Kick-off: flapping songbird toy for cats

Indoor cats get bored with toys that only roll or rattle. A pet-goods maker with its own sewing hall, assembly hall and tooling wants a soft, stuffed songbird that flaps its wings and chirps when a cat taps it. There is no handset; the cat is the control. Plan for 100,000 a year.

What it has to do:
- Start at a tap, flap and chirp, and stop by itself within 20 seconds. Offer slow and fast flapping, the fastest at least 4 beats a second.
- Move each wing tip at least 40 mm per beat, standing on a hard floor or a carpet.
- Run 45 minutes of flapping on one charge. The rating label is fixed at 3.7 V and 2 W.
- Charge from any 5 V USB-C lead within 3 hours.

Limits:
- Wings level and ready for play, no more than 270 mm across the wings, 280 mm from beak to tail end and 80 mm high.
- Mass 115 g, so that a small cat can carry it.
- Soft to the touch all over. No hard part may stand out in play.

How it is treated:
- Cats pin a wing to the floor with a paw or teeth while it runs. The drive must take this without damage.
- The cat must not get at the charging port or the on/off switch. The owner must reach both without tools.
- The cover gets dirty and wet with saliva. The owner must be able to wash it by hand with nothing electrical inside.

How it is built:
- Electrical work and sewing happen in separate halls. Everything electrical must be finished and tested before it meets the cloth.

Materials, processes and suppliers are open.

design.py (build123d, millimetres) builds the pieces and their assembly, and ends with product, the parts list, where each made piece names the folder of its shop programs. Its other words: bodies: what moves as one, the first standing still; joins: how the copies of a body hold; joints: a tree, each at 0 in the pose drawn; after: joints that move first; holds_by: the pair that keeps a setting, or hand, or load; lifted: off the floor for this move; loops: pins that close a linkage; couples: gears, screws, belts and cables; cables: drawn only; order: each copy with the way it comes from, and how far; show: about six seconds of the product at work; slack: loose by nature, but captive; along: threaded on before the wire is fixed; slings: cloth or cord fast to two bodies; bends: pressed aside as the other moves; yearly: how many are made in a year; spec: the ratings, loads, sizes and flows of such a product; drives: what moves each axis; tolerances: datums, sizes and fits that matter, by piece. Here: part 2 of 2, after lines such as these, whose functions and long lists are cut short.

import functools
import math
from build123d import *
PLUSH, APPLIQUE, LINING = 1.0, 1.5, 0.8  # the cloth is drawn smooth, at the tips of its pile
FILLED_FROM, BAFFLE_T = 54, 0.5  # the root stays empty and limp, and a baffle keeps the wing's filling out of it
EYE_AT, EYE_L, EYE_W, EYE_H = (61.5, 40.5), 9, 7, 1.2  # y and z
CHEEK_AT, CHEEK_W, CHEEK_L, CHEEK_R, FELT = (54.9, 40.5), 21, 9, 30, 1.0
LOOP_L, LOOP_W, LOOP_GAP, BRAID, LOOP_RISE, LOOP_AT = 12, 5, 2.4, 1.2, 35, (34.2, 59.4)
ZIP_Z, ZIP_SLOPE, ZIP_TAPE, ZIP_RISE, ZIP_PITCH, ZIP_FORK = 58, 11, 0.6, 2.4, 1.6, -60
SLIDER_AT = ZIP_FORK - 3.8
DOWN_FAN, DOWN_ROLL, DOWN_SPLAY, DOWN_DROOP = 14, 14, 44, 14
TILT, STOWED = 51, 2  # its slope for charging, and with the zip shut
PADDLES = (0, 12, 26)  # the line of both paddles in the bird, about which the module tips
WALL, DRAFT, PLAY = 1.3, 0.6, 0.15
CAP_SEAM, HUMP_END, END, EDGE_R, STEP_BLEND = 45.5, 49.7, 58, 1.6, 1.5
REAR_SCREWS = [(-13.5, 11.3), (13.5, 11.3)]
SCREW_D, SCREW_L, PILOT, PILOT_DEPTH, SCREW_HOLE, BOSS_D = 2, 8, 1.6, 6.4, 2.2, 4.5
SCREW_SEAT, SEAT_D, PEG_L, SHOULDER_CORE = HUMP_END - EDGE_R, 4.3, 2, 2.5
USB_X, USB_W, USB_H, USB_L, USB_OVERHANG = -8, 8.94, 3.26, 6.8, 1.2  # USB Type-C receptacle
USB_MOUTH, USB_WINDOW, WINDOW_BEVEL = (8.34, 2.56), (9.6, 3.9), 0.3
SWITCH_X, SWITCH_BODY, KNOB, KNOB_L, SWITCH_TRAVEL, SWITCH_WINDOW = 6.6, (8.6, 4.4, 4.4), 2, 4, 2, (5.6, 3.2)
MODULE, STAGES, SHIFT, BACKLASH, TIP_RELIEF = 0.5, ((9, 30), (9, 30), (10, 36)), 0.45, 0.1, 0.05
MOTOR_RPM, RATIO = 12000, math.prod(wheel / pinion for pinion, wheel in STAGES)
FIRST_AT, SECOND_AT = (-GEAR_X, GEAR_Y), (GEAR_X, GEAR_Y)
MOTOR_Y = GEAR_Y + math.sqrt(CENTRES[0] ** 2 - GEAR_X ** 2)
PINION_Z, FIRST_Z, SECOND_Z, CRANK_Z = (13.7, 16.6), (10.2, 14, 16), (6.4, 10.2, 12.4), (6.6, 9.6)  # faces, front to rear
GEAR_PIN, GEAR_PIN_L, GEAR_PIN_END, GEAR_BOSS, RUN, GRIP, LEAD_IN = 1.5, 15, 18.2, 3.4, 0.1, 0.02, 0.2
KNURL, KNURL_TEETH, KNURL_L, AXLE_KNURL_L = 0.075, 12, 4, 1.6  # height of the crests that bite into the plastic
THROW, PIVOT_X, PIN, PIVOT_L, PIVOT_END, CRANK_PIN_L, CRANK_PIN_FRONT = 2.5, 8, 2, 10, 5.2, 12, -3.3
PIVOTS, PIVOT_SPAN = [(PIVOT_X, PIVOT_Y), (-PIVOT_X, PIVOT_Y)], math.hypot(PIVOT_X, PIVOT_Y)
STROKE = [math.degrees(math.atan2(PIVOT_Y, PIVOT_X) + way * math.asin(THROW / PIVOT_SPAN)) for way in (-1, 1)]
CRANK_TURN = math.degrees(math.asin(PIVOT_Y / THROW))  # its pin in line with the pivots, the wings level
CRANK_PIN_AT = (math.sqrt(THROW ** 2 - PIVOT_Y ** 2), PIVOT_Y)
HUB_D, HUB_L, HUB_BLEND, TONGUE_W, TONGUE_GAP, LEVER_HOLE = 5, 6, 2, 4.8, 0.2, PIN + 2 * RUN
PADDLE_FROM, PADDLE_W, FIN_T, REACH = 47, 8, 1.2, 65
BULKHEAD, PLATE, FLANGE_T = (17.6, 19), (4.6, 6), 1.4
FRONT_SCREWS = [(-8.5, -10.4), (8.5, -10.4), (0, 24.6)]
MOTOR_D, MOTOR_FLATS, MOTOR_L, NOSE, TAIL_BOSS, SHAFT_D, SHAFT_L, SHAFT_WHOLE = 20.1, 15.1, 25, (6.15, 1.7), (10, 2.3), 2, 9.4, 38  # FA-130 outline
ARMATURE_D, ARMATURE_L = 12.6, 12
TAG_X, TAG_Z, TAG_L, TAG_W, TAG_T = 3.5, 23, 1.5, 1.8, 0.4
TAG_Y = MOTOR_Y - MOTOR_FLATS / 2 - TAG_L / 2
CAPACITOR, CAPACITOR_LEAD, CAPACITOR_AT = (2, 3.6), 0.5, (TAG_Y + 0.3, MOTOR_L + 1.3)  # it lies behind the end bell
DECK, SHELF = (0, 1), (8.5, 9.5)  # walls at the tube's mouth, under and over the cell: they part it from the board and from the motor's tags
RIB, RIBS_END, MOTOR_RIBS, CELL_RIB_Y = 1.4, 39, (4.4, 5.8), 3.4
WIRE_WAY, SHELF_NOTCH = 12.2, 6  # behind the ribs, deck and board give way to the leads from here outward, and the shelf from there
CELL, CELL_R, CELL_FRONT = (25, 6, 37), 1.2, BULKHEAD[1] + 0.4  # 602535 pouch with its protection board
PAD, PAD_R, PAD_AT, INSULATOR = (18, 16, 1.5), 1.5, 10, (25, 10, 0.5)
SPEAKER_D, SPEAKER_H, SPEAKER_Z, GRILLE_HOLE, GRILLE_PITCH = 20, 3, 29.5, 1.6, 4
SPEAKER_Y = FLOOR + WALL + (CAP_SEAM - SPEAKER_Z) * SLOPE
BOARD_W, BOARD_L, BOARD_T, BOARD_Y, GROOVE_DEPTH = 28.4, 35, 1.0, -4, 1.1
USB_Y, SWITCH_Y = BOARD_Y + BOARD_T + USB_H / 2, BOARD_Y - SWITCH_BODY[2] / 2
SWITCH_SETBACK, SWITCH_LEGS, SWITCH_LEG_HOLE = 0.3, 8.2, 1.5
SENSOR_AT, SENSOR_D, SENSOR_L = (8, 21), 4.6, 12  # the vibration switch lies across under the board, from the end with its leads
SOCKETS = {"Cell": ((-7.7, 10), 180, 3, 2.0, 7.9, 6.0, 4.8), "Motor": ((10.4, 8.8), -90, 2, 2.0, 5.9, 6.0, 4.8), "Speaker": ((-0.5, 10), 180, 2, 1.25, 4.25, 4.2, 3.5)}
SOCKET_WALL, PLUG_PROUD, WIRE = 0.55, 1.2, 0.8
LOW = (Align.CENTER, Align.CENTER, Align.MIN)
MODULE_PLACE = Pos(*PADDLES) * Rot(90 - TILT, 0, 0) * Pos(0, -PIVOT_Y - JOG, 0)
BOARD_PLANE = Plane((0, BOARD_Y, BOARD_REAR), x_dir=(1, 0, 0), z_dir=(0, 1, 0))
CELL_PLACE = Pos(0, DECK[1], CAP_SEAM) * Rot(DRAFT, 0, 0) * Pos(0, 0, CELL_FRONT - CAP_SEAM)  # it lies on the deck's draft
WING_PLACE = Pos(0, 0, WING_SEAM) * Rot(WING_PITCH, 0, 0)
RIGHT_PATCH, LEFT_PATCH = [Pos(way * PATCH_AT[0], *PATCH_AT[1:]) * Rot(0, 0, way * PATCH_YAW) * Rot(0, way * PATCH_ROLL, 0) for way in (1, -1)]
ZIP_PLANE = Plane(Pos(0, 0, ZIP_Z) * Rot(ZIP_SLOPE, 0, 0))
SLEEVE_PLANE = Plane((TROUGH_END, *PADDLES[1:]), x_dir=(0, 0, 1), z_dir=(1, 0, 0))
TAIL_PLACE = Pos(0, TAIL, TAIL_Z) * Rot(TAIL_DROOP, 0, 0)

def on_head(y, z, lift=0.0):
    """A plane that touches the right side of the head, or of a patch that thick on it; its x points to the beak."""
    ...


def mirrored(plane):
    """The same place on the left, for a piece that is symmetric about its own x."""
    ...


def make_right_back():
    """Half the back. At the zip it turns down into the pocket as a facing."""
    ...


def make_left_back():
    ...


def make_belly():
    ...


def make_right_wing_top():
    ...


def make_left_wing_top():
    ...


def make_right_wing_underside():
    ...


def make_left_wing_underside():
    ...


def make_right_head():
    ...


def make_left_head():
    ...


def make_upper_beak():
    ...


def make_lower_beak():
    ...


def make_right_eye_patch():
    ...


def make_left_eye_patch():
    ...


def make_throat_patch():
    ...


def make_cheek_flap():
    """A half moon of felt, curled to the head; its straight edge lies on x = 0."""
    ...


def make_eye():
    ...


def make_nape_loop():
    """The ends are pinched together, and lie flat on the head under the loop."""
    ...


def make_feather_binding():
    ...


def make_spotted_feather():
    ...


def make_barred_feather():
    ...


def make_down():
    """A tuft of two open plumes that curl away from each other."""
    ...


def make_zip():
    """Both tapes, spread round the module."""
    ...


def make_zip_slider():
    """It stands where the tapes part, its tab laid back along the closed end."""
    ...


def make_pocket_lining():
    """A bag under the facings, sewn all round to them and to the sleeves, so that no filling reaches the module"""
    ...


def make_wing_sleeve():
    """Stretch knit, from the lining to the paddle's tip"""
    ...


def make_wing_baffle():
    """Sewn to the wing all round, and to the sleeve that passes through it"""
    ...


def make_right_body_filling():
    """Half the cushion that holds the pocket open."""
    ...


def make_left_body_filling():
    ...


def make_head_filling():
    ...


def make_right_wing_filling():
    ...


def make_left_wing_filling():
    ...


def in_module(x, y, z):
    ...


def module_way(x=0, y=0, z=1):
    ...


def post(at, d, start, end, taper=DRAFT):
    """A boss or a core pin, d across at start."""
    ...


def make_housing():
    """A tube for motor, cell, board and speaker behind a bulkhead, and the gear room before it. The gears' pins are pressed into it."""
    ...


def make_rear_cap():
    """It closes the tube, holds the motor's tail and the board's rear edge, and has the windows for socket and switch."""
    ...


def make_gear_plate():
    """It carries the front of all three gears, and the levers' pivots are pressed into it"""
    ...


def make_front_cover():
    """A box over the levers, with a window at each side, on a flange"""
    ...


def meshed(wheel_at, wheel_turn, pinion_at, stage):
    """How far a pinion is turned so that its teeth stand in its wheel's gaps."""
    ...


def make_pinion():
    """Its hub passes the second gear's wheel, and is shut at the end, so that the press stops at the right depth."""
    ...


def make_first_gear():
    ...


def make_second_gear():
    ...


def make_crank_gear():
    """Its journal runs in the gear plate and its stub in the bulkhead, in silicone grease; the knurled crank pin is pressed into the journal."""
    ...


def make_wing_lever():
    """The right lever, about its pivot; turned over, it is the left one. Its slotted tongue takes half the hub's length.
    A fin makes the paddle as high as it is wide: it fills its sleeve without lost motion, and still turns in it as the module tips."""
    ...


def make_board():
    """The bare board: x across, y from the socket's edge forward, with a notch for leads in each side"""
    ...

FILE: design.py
def make_motor():
    """The can with its end bell and two tags; the shaft points to -z from the front face."""
    with BuildPart() as part:
        Cylinder(MOTOR_D / 2, MOTOR_L, align=LOW)
        Box(MOTOR_D, MOTOR_FLATS, MOTOR_L, align=LOW, mode=Mode.INTERSECT)
        add([post((0, 0), NOSE[0], 0, -NOSE[1], 0), post((0, 0), TAIL_BOSS[0], MOTOR_L, MOTOR_L + TAIL_BOSS[1], 0)])
        with Locations(*[(x, -(MOTOR_FLATS + TAG_L) / 2, TAG_Z) for x in (-TAG_X, TAG_X)]):
            Box(TAG_T, TAG_L, TAG_W)
        add([post((0, 0), SHAFT_D + RUN / 2, -NOSE[1], MOTOR_L + TAIL_BOSS[1], 0), post((0, 0), ARMATURE_D + 0.6, 1, MOTOR_L - 2, 0)], mode=Mode.SUBTRACT)
    return part.part


def knurl(d, start, end):
    """A straight knurl on a shaft that is d across."""
    with BuildPart(mode=Mode.PRIVATE) as part:
        with BuildSketch(Plane.XY.offset(start)):
            Polygon(*[Vector(d / 2 + KNURL * (-1) ** k, 0).rotate(Axis.Z, 180 * k / KNURL_TEETH) for k in range(2 * KNURL_TEETH)], align=None)
        extrude(amount=end - start)
    return part.part


def make_motor_rotor():
    """Shaft, armature and commutator. The shaft is knurled under the pinion, and its tail takes the push of the press."""
    with BuildPart() as part:
        add([post((0, 0), SHAFT_D, -SHAFT_L, SHAFT_WHOLE - SHAFT_L, 0), post((0, 0), ARMATURE_D, 3, 3 + ARMATURE_L, 0), post((0, 0), 4, 1 + RUN, MOTOR_L - 2 - RUN, 0)])
        chamfer(part.edges().sort_by(Axis.Z)[0], 0.2)
        add(knurl(SHAFT_D, PINION_Z[0] - BULKHEAD[1] + LEAD_IN, PINION_Z[1] - BULKHEAD[1]))
    return part.part


def make_capacitor():
    """Its leads are bent forward to the motor's tags."""
    reach = CAPACITOR_AT[1] - TAG_Z - TAG_W / 2
    with BuildPart() as part:
        Cylinder(CAPACITOR[0] / 2, CAPACITOR[1], rotation=(0, 90, 0))
        fillet(part.edges().filter_by(GeomType.CIRCLE), 0.7)
        with BuildLine(Plane.XZ) as wire:
            FilletPolyline((-TAG_X, -reach), (-TAG_X, 0), (TAG_X, 0), (TAG_X, -reach), radius=0.8)
        with BuildSketch(wire.line ^ 0):
            Circle(CAPACITOR_LEAD / 2)
        sweep()
    return part.part


def make_cell():
    """It lies on y = 0, with protection board and leads at the far end."""
    with BuildPart() as part:
        Box(*CELL, align=(Align.CENTER, Align.MIN, Align.MIN))
        fillet(part.edges().filter_by(Axis.Z), CELL_R)
    return part.part


def make_cell_pad():
    """Foam, stuck to the cell only. The shelf's draft squeezes it by a quarter as the cell slides home, and it leaves room to swell"""
    with BuildPart() as part:
        with BuildSketch():
            RectangleRounded(*PAD[:2], PAD_R)
        extrude(amount=PAD[2])
    return part.part


def make_cell_insulator():
    """Fish paper under the end of the pouch that overhangs the deck, against the board's socket and pins"""
    with BuildPart() as part:
        with BuildSketch():
            RectangleRounded(*INSULATOR[:2], PAD_R)
        extrude(amount=INSULATOR[2])
    return part.part


def make_speaker():
    """Its rim stands on z = 0."""
    with BuildPart() as part:
        Cylinder(SPEAKER_D / 2, SPEAKER_H - 0.8, align=LOW)
        Cylinder(SPEAKER_D / 4, SPEAKER_H, align=LOW)
        Cylinder(SPEAKER_D / 2 - 1.5, 0.6, align=LOW, mode=Mode.SUBTRACT)
    return part.part


def make_usb_socket():
    """It stands on z = 0 with its mouth at y = 0."""
    with BuildPart() as part:
        with BuildSketch(Plane.XZ.shift_origin((0, 0, USB_H / 2))):
            RectangleRounded(USB_W, USB_H, 1.4)
        extrude(amount=-USB_L)
        with BuildSketch(Plane.XZ.shift_origin((0, 0, USB_H / 2))):
            RectangleRounded(*USB_MOUTH, 1.1)
        extrude(amount=-(USB_L - 0.6), mode=Mode.SUBTRACT)
        with Locations((0, 1.6, USB_H / 2)):
            Box(6.69, USB_L - 2, 0.7, align=(Align.CENTER, Align.MIN, Align.CENTER))
    return part.part


def make_switch():
    """About the middle of its front face; the knob points to -y."""
    with BuildPart() as part:
        Box(*SWITCH_BODY, align=(Align.CENTER, Align.MIN, Align.CENTER))
        Box(KNOB + SWITCH_TRAVEL, 2 + RUN / 2, KNOB + RUN, align=(Align.CENTER, Align.MIN, Align.CENTER), mode=Mode.SUBTRACT)
    return part.part


def make_switch_knob():
    with BuildPart() as part:
        with Locations((0, 2, 0)):
            Box(KNOB, KNOB_L + 2, KNOB, align=(Align.CENTER, Align.MAX, Align.CENTER))
    return part.part


def make_vibration_switch():
    """A spring round a pin in a sealed tube, along -x."""
    with BuildPart() as part:
        Cylinder(SENSOR_D / 2, SENSOR_L, rotation=(0, -90, 0), align=LOW)
        fillet(part.edges().filter_by(GeomType.CIRCLE), 0.6)
    return part.part


def socket(lead):
    """A shrouded header that hangs under z = 0, its mouth at y = 0, with a keyway."""
    width, depth, height = SOCKETS[lead][-3:]
    with BuildPart() as part:
        Box(width, depth, height, align=(Align.CENTER, Align.MAX, Align.MAX))
        add(plug(lead, -GRIP / 2), mode=Mode.SUBTRACT)
    return part.part


def plug(lead, grow=0.0):
    """The keyed plug for that header, as it sits in it."""
    width, depth, height = SOCKETS[lead][-3:]
    with BuildPart(mode=Mode.PRIVATE) as part:
        with BuildSketch(Plane.XZ.shift_origin((0, 0, -height / 2)).offset(-PLUG_PROUD)):
            Rectangle(width - 2 * (SOCKET_WALL - grow), height - 2 * (SOCKET_WALL - grow))
            Rectangle(1 + 2 * grow, height / 2, align=(Align.CENTER, Align.MAX))
        extrude(amount=PLUG_PROUD + depth - 1.2)
    return part.part


def socket_place(lead):
    """Where that header hangs in the module."""
    at, turn = SOCKETS[lead][:2]
    return BOARD_PLANE.location * Pos(*at) * Rot(0, 0, turn)


def make_screw():
    """TAPPING 2x8"""
    with BuildPart() as part:
        with BuildSketch(Plane.XZ):
            Polygon((0, -SCREW_L), (0.2, -SCREW_L), (SCREW_D / 2, 1.6 - SCREW_L), (SCREW_D / 2, 0), (1.9, 0), (1.9, 0.96), (1.3, 1.66), (0, 1.66), align=None)
        revolve()
        with Locations((0, 0, 1.66)):
            Box(2, 0.5, 1.6, mode=Mode.SUBTRACT)
            Box(0.5, 2, 1.6, mode=Mode.SUBTRACT)
    return part.part


def knurled_pin(d, length, knurl_l):
    """A steel axle, knurled at its upper end."""
    with BuildPart() as part:
        Cylinder(d / 2, length, align=LOW)
        chamfer(part.edges().filter_by(GeomType.CIRCLE), d / 10)
        add(knurl(d, length - knurl_l - 1.5 * LEAD_IN, length - 1.5 * LEAD_IN))
    return part.part


if __name__ == "__main__":
    M, ON_BOARD = MODULE_PLACE, MODULE_PLACE * BOARD_PLANE.location
    second_turn = meshed((0, 0), CRANK_TURN, SECOND_AT, STAGES[2])
    first_turn = meshed(SECOND_AT, second_turn, FIRST_AT, STAGES[1])
    pinion_turn = meshed(FIRST_AT, first_turn, (0, MOTOR_Y), STAGES[0])
    eye_at, cheek_at = on_head(*EYE_AT, APPLIQUE), on_head(*CHEEK_AT)
    eye, cheek, down, sleeve, baffle, lever = make_eye(), make_cheek_flap(), make_down(), make_wing_sleeve(), make_wing_baffle(), make_wing_lever()
    screw, gear_pin, pin = make_screw(), knurled_pin(GEAR_PIN, GEAR_PIN_L, AXLE_KNURL_L), knurled_pin(PIN, PIVOT_L, AXLE_KNURL_L)
    at_socket = {lead: M * socket_place(lead) for lead in SOCKETS}
    at_switch = ON_BOARD * Pos(SWITCH_X, SWITCH_SETBACK, SWITCH_Y - BOARD_Y)
    assembly = Compound(children=[
        Pos() * make_belly(),  # Belly-1
        Pos() * make_right_back(),  # Right back-1
        Pos() * make_left_back(),  # Left back-1
        WING_PLACE * make_right_wing_top(),  # Right wing top-1
        WING_PLACE * make_left_wing_top(),  # Left wing top-1
        WING_PLACE * make_right_wing_underside(),  # Right wing underside-1
        WING_PLACE * make_left_wing_underside(),  # Left wing underside-1
        Pos() * make_right_head(),  # Right head-1
        Pos() * make_left_head(),  # Left head-1
        Pos() * make_upper_beak(),  # Upper beak-1
        Pos() * make_lower_beak(),  # Lower beak-1
        RIGHT_PATCH * make_right_eye_patch(),  # Right eye patch-1
        LEFT_PATCH * make_left_eye_patch(),  # Left eye patch-1
        Pos() * make_throat_patch(),  # Throat patch-1
        *[plane.location * cheek for plane in (cheek_at, mirrored(cheek_at))],  # Cheek flap
        *[plane.location * eye for plane in (eye_at, mirrored(eye_at))],  # Eye
        Pos(0, *LOOP_AT) * Rot(LOOP_RISE, 0, 0) * make_nape_loop(),  # Nape loop-1
        ZIP_PLANE.location * make_zip(),  # Zip-1
        ZIP_PLANE.location * Pos(0, SLIDER_AT, ZIP_TAPE) * make_zip_slider(),  # Zip slider-1
        TAIL_PLACE * make_feather_binding(),  # Feather binding-1
        TAIL_PLACE * make_spotted_feather(),  # Spotted feather-1
        TAIL_PLACE * make_barred_feather(),  # Barred feather-1
        *[TAIL_PLACE * Pos(side * 3, 1, 0) * Rot(DOWN_DROOP, 0, side * DOWN_SPLAY) * down for side in (-1, 1)],  # Down
        Pos() * make_pocket_lining(),  # Pocket lining-1
        *[plane.location * sleeve for plane in (SLEEVE_PLANE, mirrored(SLEEVE_PLANE))],  # Wing sleeve
        *[Plane((x, *PADDLES[1:]), x_dir=(0, 1, 0), z_dir=(1, 0, 0)).location * baffle for x in (FILLED_FROM - BAFFLE_T, -FILLED_FROM)],  # Wing baffle
        Pos() * make_right_body_filling(),  # Right body filling-1
        Pos() * make_left_body_filling(),  # Left body filling-1
        Pos() * make_head_filling(),  # Head filling-1
        Pos() * make_right_wing_filling(),  # Right wing filling-1
        Pos() * make_left_wing_filling(),  # Left wing filling-1
        M * make_housing(),  # Housing-1
        M * make_rear_cap(),  # Rear cap-1
        M * make_gear_plate(),  # Gear plate-1
        M * make_front_cover(),  # Front cover-1
        *[M * Pos(*at, SCREW_SEAT) * screw for at in REAR_SCREWS],  # Screw
        *[M * Pos(*at, PLATE[0] - FLANGE_T) * Rot(180, 0, 0) * screw for at in FRONT_SCREWS],  # Screw
        M * Pos(0, MOTOR_Y, BULKHEAD[1]) * make_motor(),  # Motor-1
        M * Pos(0, MOTOR_Y, BULKHEAD[1]) * make_motor_rotor(),  # Motor rotor-1
        M * Pos(0, CAPACITOR_AT[0], BULKHEAD[1] + CAPACITOR_AT[1]) * make_capacitor(),  # Suppression capacitor-1
        M * Pos(0, MOTOR_Y) * Rot(0, 0, pinion_turn) * make_pinion(),  # Pinion-1
        M * Pos(*FIRST_AT) * Rot(0, 0, first_turn) * make_first_gear(),  # First gear-1
        M * Pos(*SECOND_AT) * Rot(0, 0, second_turn) * make_second_gear(),  # Second gear-1
        M * Rot(0, 0, CRANK_TURN) * make_crank_gear(),  # Crank gear-1
        *[M * Pos(*at, GEAR_PIN_END - GEAR_PIN_L) * gear_pin for at in (FIRST_AT, SECOND_AT)],  # Gear pin
        *[M * Pos(*at, PIVOT_END - PIVOT_L) * pin for at in PIVOTS],  # Pivot pin
        M * Pos(*CRANK_PIN_AT, CRANK_PIN_FRONT) * knurled_pin(PIN, CRANK_PIN_L, KNURL_L),  # Crank pin-1
        M * Pos(*PIVOTS[0]) * lever,  # Wing lever-1
        M * Pos(*PIVOTS[1]) * Rot(0, 180, 0) * lever,  # Wing lever-2
        ON_BOARD * make_board(),  # Board-1
        ON_BOARD * Pos(USB_X, -USB_OVERHANG, BOARD_T) * make_usb_socket(),  # USB socket-1
        at_switch * make_switch(),  # Slide switch-1
        at_switch * Pos(SWITCH_TRAVEL / 2, 0, 0) * make_switch_knob(),  # Switch knob-1
        ON_BOARD * Pos(*SENSOR_AT, -SENSOR_D / 2) * make_vibration_switch(),  # Vibration switch-1
        at_socket["Cell"] * socket("Cell"),  # Cell socket-1
        at_socket["Cell"] * plug("Cell"),  # Cell plug-1
        at_socket["Motor"] * socket("Motor"),  # Motor socket-1
        at_socket["Motor"] * plug("Motor"),  # Motor plug-1
        at_socket["Speaker"] * socket("Speaker"),  # Speaker socket-1
        at_socket["Speaker"] * plug("Speaker"),  # Speaker plug-1
        M * CELL_PLACE * make_cell(),  # Cell-1
        M * CELL_PLACE * Pos(0, 0, CELL[2] - INSULATOR[1] / 2) * Rot(90, 0, 0) * make_cell_insulator(),  # Cell insulator-1
        M * CELL_PLACE * Pos(0, CELL[1], PAD_AT) * Rot(-90, 0, 0) * make_cell_pad(),  # Cell pad-1
        M * Pos(0, SPEAKER_Y, SPEAKER_Z) * Rot(DRAFT - 90, 0, 0) * make_speaker(),  # Speaker-1
    ])


# ---------------------------------------------------------------- the product
def point(x, y, z):
    return list(in_module(x, y, z))


def lead(colour, *spots):
    """A wire in the module, through (place, direction) pairs."""
    return {"d": WIRE, "finish": colour + " plastic", "through": [["module", point(*at), list(module_way(*way).normalized())] for at, way in spots]}


def plug_way(name, way):
    """Where a wire leaves its way of a plug."""
    ways, pitch, _, _, height = SOCKETS[name][2:]
    return tuple((socket_place(name) * Pos(pitch * (way - (ways - 1) / 2), PLUG_PROUD, -height / 2)).position)


def cell_lead(way, colour):
    """From the plug round to the left wall, forward, up through board and deck, and back along the cell to its rear corner. The loop is pushed into the tube after plugging."""
    x, y, z = plug_way("Cell", way)
    side, nest = -WIRE_LANE, way * WIRE_PITCH
    low, high, turn = y - 1 - nest, 3.2 + nest, RIBS_END + 2.8 - nest
    bend, apex = WIRE_BEND + nest, z + math.hypot(x - side, y - low) / 2 + (2 * WIRE_PITCH - nest) / 2
    return lead(colour, ((x, y, z), (0, 0, 1)), (((x + side) / 2, (y + low) / 2, apex), (side - x, low - y, 0)), ((side, low, z), (0, 0, -1)),
                ((side, low, turn + bend), (0, 0, -1)), ((side, low + bend, turn), (0, 1, 0)), ((side, high - bend, turn), (0, 1, 0)), ((side, high, turn + bend), (0, 0, 1)),
                ((side, high, CELL_FRONT + CELL[2] - 5), (0, 0, 1)), ((-CELL[0] / 2, high, CELL_FRONT + CELL[2] - 2), (1, 0, 1.2)))


def motor_lead(way, colour):
    """From the plug forward along the right wall, up through board, deck and shelf, and across to its tag."""
    x, y, z = plug_way("Motor", way)
    side, nest = x + WIRE_BEND, way * WIRE_PITCH
    low, turn, over = y - nest, RIBS_END + 2.9 - nest, SHELF[0] - WIRE
    tag = [((0, TAG_Y, TAGS_Z - 1.8), (-1, 0, 0)), ((TAG_T / 2 - TAG_X, TAG_Y, TAGS_Z - 0.5), (-1, 0, 0.8))] if way else [((TAG_X + TAG_T / 2, TAG_Y, TAGS_Z), (-1, 0, 0))]
    return lead(colour, ((x, y, z), (1, 0, 0)), ((side, low, z - WIRE_BEND), (0, 0, -1)), ((side, low + WIRE_BEND + nest, turn), (0, 1, 0)),
                ((side, over - WIRE_BEND - 0.2, turn), (0, 1, 0)), ((x - 0.2, over, turn), (-1, 0, 0)), ((SHELF_NOTCH, TAG_Y, turn - nest / 2), (-1, 0, 0)), *tag)


def speaker_lead(way, colour):
    """From the plug in a loop to the floor, and forward to the speaker's rim. It reaches well out of the tube before the board is in."""
    x, y, z = plug_way("Speaker", way)
    low, loop, across = y - 2 * WIRE_BEND - 0.2, z + 4, x - 4
    rim = SPEAKER_Z + math.sqrt(SPEAKER_D ** 2 / 4 - across ** 2)
    return lead(colour, ((x, y, z), (0, 0, 1)), ((x, y, loop), (0, 0, 1)), ((x, (y + low) / 2, loop + (y - low) / 2), (0, -1, 0)), ((x, low, loop), (0, 0, -1)),
                ((across, low, rim), (0, 0, -1)))


def made(name, material, finish):
    return {name: {"folder": name.lower().replace(" ", "_"), "material": material, "finish": finish}}


def bought(name, what, material, finish, grams):
    return {name: {"bought": what, "material": material, "finish": finish, "grams": grams}}


GREY_BROWN, CREAM, RUST = "#75634f fabric", "#e4dccb fabric", "#74380f fabric"
MOTOR = f"brushed DC motor, size 130, 3.7 V 0.55 A, {MOTOR_RPM} rpm, knurled shaft"
SWITCH = "slide switch SPDT, right angle, 2 mm travel, 1 A"
ZIP = "nylon coil zip no. 3, closed end, 100 mm"  # open, its mouth is 180 round; the module takes 155 as it tips
FIBRE = "polyester hollow fibre filling, 7 denier"
OUT, IN, ABOVE, BELOW = [list(module_way(*way)) for way in ((0, 0, 1), (0, 0, -1), (0, 1, 0), (0, -1, 0))]
PUSHED_IN = {name: TILT - STOWED for name in ("stow", "right sleeve.turn", "left sleeve.turn")}
WIRE_LANE, WIRE_PITCH, WIRE_BEND = 13.6, 1, 3 * WIRE
TAGS_Z = BULKHEAD[1] + TAG_Z

product = {
    "name": "Flapping sparrow cat toy",
    "yearly": 100000,
    "pieces": {
        **made("Belly", "fabric", CREAM), **made("Right back", "fabric", GREY_BROWN), **made("Left back", "fabric", GREY_BROWN),
        **made("Right wing top", "fabric", GREY_BROWN), **made("Left wing top", "fabric", GREY_BROWN),
        **made("Right wing underside", "fabric", CREAM), **made("Left wing underside", "fabric", CREAM),
        **made("Right head", "fabric", RUST), **made("Left head", "fabric", RUST),
        **made("Upper beak", "fabric", "#33231a fabric"), **made("Lower beak", "fabric", "#e0b81c fabric"),
        **made("Right eye patch", "fabric", "#f0efe8 fabric"), **made("Left eye patch", "fabric", "#f0efe8 fabric"),
        **made("Throat patch", "fabric", "#9a9c9c fabric"), **made("Cheek flap", "felt", "#dcaa10 felt"),
        **made("Feather binding", "fabric", GREY_BROWN), **made("Pocket lining", "fabric", "#303030 fabric"), **made("Wing sleeve", "fabric", "#303030 fabric"),
        **made("Wing baffle", "fabric", "#303030 fabric"),
        **made("Housing", "ABS", "#e6e9df plastic"), **made("Rear cap", "ABS", "#e6e9df plastic"),
        **made("Gear plate", "ABS", "#e6e9df plastic"), **made("Front cover", "ABS", "#e6e9df plastic"),
        **made("Pinion", "acetal (POM)", "white plastic"), **made("First gear", "acetal (POM)", "white plastic"),
        **made("Second gear", "acetal (POM)", "white plastic"), **made("Crank gear", "acetal (POM)", "white plastic"),
        **made("Wing lever", "acetal (POM)", "white plastic"), **made("Board", "FR4", "green"), **made("Cell pad", "foam", "#404040 foam"),
        **made("Cell insulator", "card", "#5f7f6a card"),
        **bought("Eye", "embroidered sew-on eye 9 x 7", "fabric", "#24150d fabric", 0.05),
        **bought("Nape loop", "flat polyester braid 5 mm", "fabric", "#1a1012 fabric", 0.1),
        **bought("Zip", ZIP, "fabric", "#171114 fabric", 1), **bought("Zip slider", ZIP, "zinc", "black paint", 0.5),
        **bought("Spotted feather", "guinea fowl feather, broad", "felt", "#34302c felt", 0.1),
        **bought("Barred feather", "guinea fowl feather, narrow", "felt", "#463c34 felt", 0.1),
        **bought("Down", "guinea fowl down feather", "felt", "#857a72 felt", 0.05),
        **bought("Head filling", FIBRE, "foam", "white foam", 4),
        **made("Right body filling", "foam", "white foam"), **made("Left body filling", "foam", "white foam"),
        **bought("Right wing filling", FIBRE, "foam", "white foam", 1.4), **bought("Left wing filling", FIBRE, "foam", "white foam", 1.4),
        **bought("Motor", MOTOR, "steel DC01", "zinc steel", 10), **bought("Motor rotor", MOTOR, "steel C45", "steel", 5),
        **bought("Suppression capacitor", "ceramic capacitor 100 nF 50 V, axial", "bakelite", "#d9a441 plastic", 0.1),
        **bought("Cell", "lithium polymer cell 602535, 3.7 V 500 mAh, with protection circuit and 10k thermistor", "aluminium 5052-H32", "aluminium", 10),
        **bought("Speaker", "film speaker 20 x 3, 8 ohm 0.5 W", "ABS", "black plastic", 2),
        **bought("USB socket", "USB-C receptacle, 6 pins, 5 V 3 A", "stainless steel 304", "#4a4a48 paint", 0.6),
        **bought("Slide switch", SWITCH, "steel DC01", "#303030 paint", 0.5), **bought("Switch knob", SWITCH, "acetal (POM)", "black plastic", 0.05),
        **bought("Vibration switch", "spring vibration switch SW-18010P, 12 V 20 mA", "ABS", "black plastic", 0.25),
        **bought("Cell socket", "JST PH header S3B-PH-K, 2 A", "PA6", "white plastic", 0.2), **bought("Cell plug", "JST PH plug PHR-3, 2 A", "PA6", "white plastic", 0.1),
        **bought("Motor socket", "JST PH header S2B-PH-K, 2 A", "PA6", "white plastic", 0.15), **bought("Motor plug", "JST PH plug PHR-2, 2 A", "PA6", "white plastic", 0.1),
        **bought("Speaker socket", "PicoBlade header 53048-0210, 1 A", "PA6", "white plastic", 0.1), **bought("Speaker plug", "PicoBlade plug 51021-0200, 1 A", "PA6", "white plastic", 0.05),
        "Screw": {"bought": f"TAPPING {SCREW_D}x{SCREW_L}"},
        **bought("Gear pin", f"steel pin {GEAR_PIN} x {GEAR_PIN_L}, knurled at one end", "steel C45", "steel", 0.2),
        **bought("Pivot pin", f"steel pin {PIN} x {PIVOT_L}, knurled at one end", "steel C45", "steel", 0.25),
        **bought("Crank pin", f"steel pin {PIN} x {CRANK_PIN_L}, knurled at one end", "steel C45", "steel", 0.3),
    },
    "bodies": {
        "bird": ["Belly-1"],
        "module": ["Housing-1", "Rear cap-1", "Gear plate-1", "Front cover-1", *[f"Screw-{k}" for k in range(1, 6)], "Motor-1", "Suppression capacitor-1",
                   "Gear pin-1", "Gear pin-2", "Pivot pin-1", "Pivot pin-2", "Board-1", "USB socket-1", "Slide switch-1", "Vibration switch-1",
                   *[f"{name} {part}-1" for name in SOCKETS for part in ("socket", "plug")], "Cell-1", "Cell pad-1", "Cell insulator-1", "Speaker-1"],
        "knob": ["Switch knob-1"], "rotor": ["Motor rotor-1", "Pinion-1"], "first gear": ["First gear-1"], "second gear": ["Second gear-1"],
        "crank": ["Crank gear-1", "Crank pin-1"], "right lever": ["Wing lever-1"], "left lever": ["Wing lever-2"],
        "right wing": ["Right wing top-1", "Right wing underside-1", "Right wing filling-1", "Wing sleeve-1", "Wing baffle-1"],
        "left wing": ["Left wing top-1", "Left wing underside-1", "Left wing filling-1", "Wing sleeve-2", "Wing baffle-2"],
    },
    "joins": [
        *[[f"{side} {a}-1", b.replace("*", side) + "-1", "sew"] for side in ("Right", "Left") for a, b in (
            ("back", "Belly"), ("back", "* head"), ("back", "Zip"), ("back", "Pocket lining"), ("head", "Belly"), ("head", "Upper beak"), ("head", "Lower beak"),
            ("head", "* eye patch"), ("head", "Throat patch"), ("head", "Nape loop"), ("wing top", "* wing underside"), ("wing top", "* back"), ("wing underside", "Belly"))],
        ["Right back-1", "Left back-1", "sew"], ["Right head-1", "Left head-1", "sew"], ["Upper beak-1", "Lower beak-1", "sew"],
        ["Eye-1", "Right eye patch-1", "sew"], ["Eye-2", "Left eye patch-1", "sew"], ["Cheek flap-1", "Right head-1", "sew"], ["Cheek flap-2", "Left head-1", "sew"],
        ["Feather binding-1", "Belly-1", "sew"],
        *[[feather_copy, "Feather binding-1", "sew"] for feather_copy in ("Spotted feather-1", "Barred feather-1", "Down-1", "Down-2")],
        *[[f"Wing {a}-{k}", b, "sew"] for k, side in ((1, "Right"), (2, "Left")) for a, b in (
            ("sleeve", "Pocket lining-1"), ("sleeve", f"Wing baffle-{k}"), ("baffle", f"{side} wing top-1"), ("baffle", f"{side} wing underside-1"))],
        ["Pinion-1", "Motor rotor-1", "press"], ["Crank pin-1", "Crank gear-1", "press"],
        *[[f"{name}-{k}", seat, "press"] for name, seat in (("Gear pin", "Housing-1"), ("Pivot pin", "Gear plate-1")) for k in (1, 2)],
        ["Suppression capacitor-1", "Motor-1", "solder"], ["USB socket-1", "Board-1", "solder"], ["Slide switch-1", "Board-1", "solder"], ["Vibration switch-1", "Board-1", "solder"],
        # the plugs hold by their friction locks, and pull out again
        *[[f"{name} socket-1", "Board-1", "solder"] for name in SOCKETS], *[[f"{name} plug-1", f"{name} socket-1", "press"] for name in SOCKETS],
        # speaker ring, pad and insulator are self-adhesive
        ["Speaker-1", "Housing-1", "glue"], ["Cell pad-1", "Cell-1", "glue"], ["Cell insulator-1", "Cell-1", "glue"],
    ],
    "joints": [
        # the module has no pivot: it lies in its pocket, tips about the paddles, is propped up by the zip, and comes right out for washing
        # for this the owner holds the bird in one hand, and works the module with the other
        {"name": "stow", "type": "hinge", "on": "bird", "moves": "module", "at": list(PADDLES), "axis": [1, 0, 0], "range": [0, TILT - STOWED], "slack": True, "lifted": True, "holds_by": ["Zip-1", "Rear cap-1"]},
        {"name": "switch", "type": "slide", "on": "module", "moves": "knob", "at": point(SWITCH_X, SWITCH_Y, END), "axis": [-1, 0, 0], "range": [0, SWITCH_TRAVEL], "holds_by": ["Switch knob-1", "Slide switch-1"]},
        {"name": "crank", "type": "hinge", "on": "module", "moves": "crank", "at": point(0, 0, CRANK_Z[0]), "axis": OUT, "after": PUSHED_IN},
        {"name": "second gear", "type": "hinge", "on": "module", "moves": "second gear", "at": point(*SECOND_AT, SECOND_Z[1]), "axis": OUT},
        {"name": "first gear", "type": "hinge", "on": "module", "moves": "first gear", "at": point(*FIRST_AT, FIRST_Z[1]), "axis": OUT},
        {"name": "rotor", "type": "hinge", "on": "module", "moves": "rotor", "at": point(0, MOTOR_Y, BULKHEAD[1]), "axis": OUT},
        {"name": "right lever", "type": "hinge", "on": "module", "moves": "right lever", "at": point(*PIVOTS[0], 0), "axis": OUT, "range": STROKE},
        {"name": "left lever", "type": "hinge", "on": "module", "moves": "left lever", "at": point(*PIVOTS[1], 0), "axis": IN, "range": STROKE},
        # there is no ball: each paddle lies snug in a cloth sleeve and turns in it as the module tips, and the root seam keeps the wing level
        *[{"name": f"{side} sleeve", "type": "ball", "on": f"{side} lever", "moves": f"{side} wing", "at": [way * (PIVOT_X + REACH - PADDLE_W), *PADDLES[1:]], "axis": [-1, 0, 0],
           "slack": True, "holds_by": [f"{side.title()} wing top-1", f"{side.title()} back-1"]} for side, way in (("right", 1), ("left", -1))],
    ],
    "couples": [
        {"follows": "second gear", "drive": "crank", "ratio": -STAGES[2][1] / STAGES[2][0], "between": ["Second gear-1", "Crank gear-1"]},
        {"follows": "first gear", "drive": "second gear", "ratio": -STAGES[1][1] / STAGES[1][0], "between": ["First gear-1", "Second gear-1"]},
        {"follows": "rotor", "drive": "first gear", "ratio": -STAGES[0][1] / STAGES[0][0], "between": ["Pinion-1", "First gear-1"]},
    ],
    "loops": [{"between": [name, "crank"], "type": "slot", "at": point(*CRANK_PIN_AT, z), "axis": OUT, "along": [1, 0, 0]} for name, z in (("right lever", HUB_L / 4), ("left lever", -HUB_L / 4))],
    "slings": [[name, "bird", f"{side.lower()} wing"] for k, side in ((1, "Right"), (2, "Left")) for name in (f"{side} wing top-1", f"{side} wing underside-1", f"Wing sleeve-{k}")],
    # the cap spreads the zip's tapes as it passes
    "bends": [["Zip-1", "Rear cap-1"]],
    # 0.7 mN m at the motor, through 40:1 and three meshes of 0.9 each
    "drives": [{"joint": "crank", "by": ["Motor-1", "Motor rotor-1"], "rated": 0.02, "peak": 0.08, "speed": round(6 * MOTOR_RPM / RATIO)}],
    # Rails: 5 V, 0.3 A from the USB socket to the charger and its red and green lamp; 3.7 V, 1.8 A at most from the cell, through a 0.75 A resettable fuse.
    # The slide switch is the stop: it parts motor, voice chip and controller from the cell, and leaves only the charger on it.
    # Cell: red, black and the yellow thermistor lead, to a 2 A plug. Motor: 0.55 A, from a 5.7 A MOSFET with a diode and a stall shunt, by red and blue.
    # Speaker: 0.5 W, from a voice chip that holds the recorded calls and its transistor, by white and green. Vibration switch and slide switch sit on the board.
    # The controller runs for 15 s after a tap, steps through three speeds, and stops on a stall or while charging; its program is left out
    "cables": [
        *[cell_lead(k, colour) for k, colour in enumerate(("red", "black", "yellow"))],
        *[motor_lead(k, colour) for k, colour in enumerate(("blue", "red"))],
        *[speaker_lead(k, colour) for k, colour in enumerate(("white", "green"))],
    ],
    "order": [
        {"group": "motor", "steps": [{"put": ["Motor-1", "Motor rotor-1"]}, {"put": ["Pinion-1"], "from": IN, "travel": 12}, {"put": ["Suppression capacitor-1"], "from": BELOW, "travel": 5}]},
        {"group": "board", "steps": [
            {"put": ["Board-1"]}, {"put": ["USB socket-1"], "from": ABOVE, "travel": 8},
            {"put": ["Slide switch-1", "Switch knob-1"], "from": BELOW, "travel": 8},
            {"put": ["Vibration switch-1", *[f"{name} socket-1" for name in SOCKETS]], "from": BELOW, "travel": 8}]},
        {"group": "cell", "steps": [{"put": ["Cell-1"]}, {"put": ["Cell pad-1"], "from": ABOVE, "travel": 5}, {"put": ["Cell insulator-1"], "from": BELOW, "travel": 5}]},
        {"group": "crank", "steps": [{"put": ["Crank gear-1"]}, {"put": ["Crank pin-1"], "from": IN, "travel": 10}]},
        {"group": "plate", "steps": [{"put": ["Gear plate-1"]}, {"put": ["Pivot pin-1", "Pivot pin-2"], "from": IN, "travel": 6}]},
        {"group": "module", "steps": [
            {"put": ["Housing-1"]}, {"put": ["Gear pin-1", "Gear pin-2"], "from": IN, "travel": 15},
            {"put": ["First gear-1"], "from": IN, "travel": 15}, {"put": ["Second gear-1"], "from": IN, "travel": 15},
            {"put": ["@crank"], "from": IN, "travel": 15}, {"put": ["@plate"], "from": IN, "travel": 15},
            {"put": ["Wing lever-1"], "from": IN, "travel": 15}, {"put": ["Wing lever-2"], "from": IN, "travel": 15},
            {"put": ["Front cover-1"], "from": IN, "travel": 15}, {"put": ["Screw-3", "Screw-4", "Screw-5"], "from": IN, "travel": 20},
            # the housing is turned over once; the speaker goes in clear of its seat, and is then pressed onto its adhesive
            {"put": ["Speaker-1"], "path": [list(module_way(0, 2, 0)), list(module_way(0, 0, 30))]},
            {"put": ["@motor"], "from": OUT, "travel": 40}, {"put": ["@cell"], "from": list((MODULE_PLACE * CELL_PLACE).z_axis.direction), "travel": 30},
            {"put": ["@board"], "from": OUT, "travel": 30},
            # the leads hang out of the mouth, and are plugged in under the end of the board, the cell's last
            {"put": ["Speaker plug-1"], "from": OUT, "travel": 10}, {"put": ["Motor plug-1"], "from": [1, 0, 0], "travel": 10}, {"put": ["Cell plug-1"], "from": OUT, "travel": 10},
            {"put": ["Rear cap-1"], "from": OUT, "travel": 20}, {"put": ["Screw-1", "Screw-2"], "from": OUT, "travel": 20}]},
        {"group": "tail", "steps": [{"put": ["Feather binding-1"]}, *[{"put": [name], "from": list(TAIL_PLACE.y_axis.direction * -1), "travel": 10} for name in ("Down-1", "Down-2", "Spotted feather-1", "Barred feather-1")]]},
        {"group": "head", "steps": [
            {"put": ["Right head-1"]}, {"put": ["Left head-1"], "from": [-1, 0, 0], "travel": 20},
            {"put": ["Lower beak-1"], "from": [0, 1, 0], "travel": 25}, {"put": ["Upper beak-1"], "from": [0, 1, 0], "travel": 25},
            {"put": ["Throat patch-1"], "from": [0, 0.3, -1], "travel": 25},
            *[{"put": [name], "from": [way, 0.4, 0], "travel": 12} for way, names in ((1, ("Right eye patch-1", "Cheek flap-1", "Eye-1")), (-1, ("Left eye patch-1", "Cheek flap-2", "Eye-2"))) for name in names],
            {"put": ["Head filling-1"], "from": [0, -1, 0], "travel": 75}]},
        *[group for k, side, way in ((1, "Right", 1), (2, "Left", -1)) for group in (
            {"group": f"{side.lower()} sleeve", "steps": [{"put": [f"Wing sleeve-{k}"]}, *[{"put": [name], "from": [way, 0, 0], "travel": 30} for name in (f"Wing baffle-{k}", f"{side} wing filling-1")]]},
            {"group": f"{side.lower()} wing", "steps": [
                {"put": [f"{side} wing underside-1"]}, *[{"put": [name], "from": list(WING_PLACE.z_axis.direction), "travel": 30} for name in (f"@{side.lower()} sleeve", f"{side} wing top-1")]]})],

        {"group": "pocket", "steps": [{"put": ["Pocket lining-1"]}, *[{"put": [f"{side} body filling-1"], "from": [way, 0, 0], "travel": 40} for side, way in (("Right", 1), ("Left", -1))]]},
        {"put": ["Belly-1"]}, {"put": ["@pocket"], "from": [0, 0, 1], "travel": 40}, {"put": ["@tail"], "from": [0, -1, 0], "travel": 15},
        {"put": ["Right back-1"], "from": [0, 0, 1], "travel": 40}, {"put": ["Left back-1"], "from": [0, 0, 1], "travel": 40},
        {"put": ["Zip-1", "Zip slider-1"], "from": [0, 0, 1], "travel": 20},
        {"put": ["@head"], "from": [0, 1, 0], "travel": 20}, {"put": ["Nape loop-1"], "from": [0, 0, 1], "travel": 15},
        {"put": ["@right wing"], "from": [1, 0, 0], "travel": 40}, {"put": ["@left wing"], "from": [-1, 0, 0], "travel": 40},
        {"put": ["@module"], "from": OUT, "travel": 80},
    ],
    "show": [{"move": {"switch": SWITCH_TRAVEL}, "seconds": 0.5}, {"move": PUSHED_IN, "seconds": 1},
             *[{"move": {"crank": 360 * beats}, "seconds": 1.5, "steady": True} for beats in (2, 5, 9)]],
    # the gears' bores are held close, so that they run free and stay in mesh
    "tolerances": {name: {"features": [{"at": [0, 0, faces[1]], "size": [0, 0.07]}]} for name, faces in (("First gear", FIRST_Z), ("Second gear", SECOND_Z))},
    "spec": {"grams": 115, "size": [240, 230, None], "volts": 3.7, "watts": 2, "run_hours": 0.75,
             "work": [{"drive": "crank", "by": "motor", "out": "right lever", "travel": 36, "newtons": 25, "rated": 20}]},
}
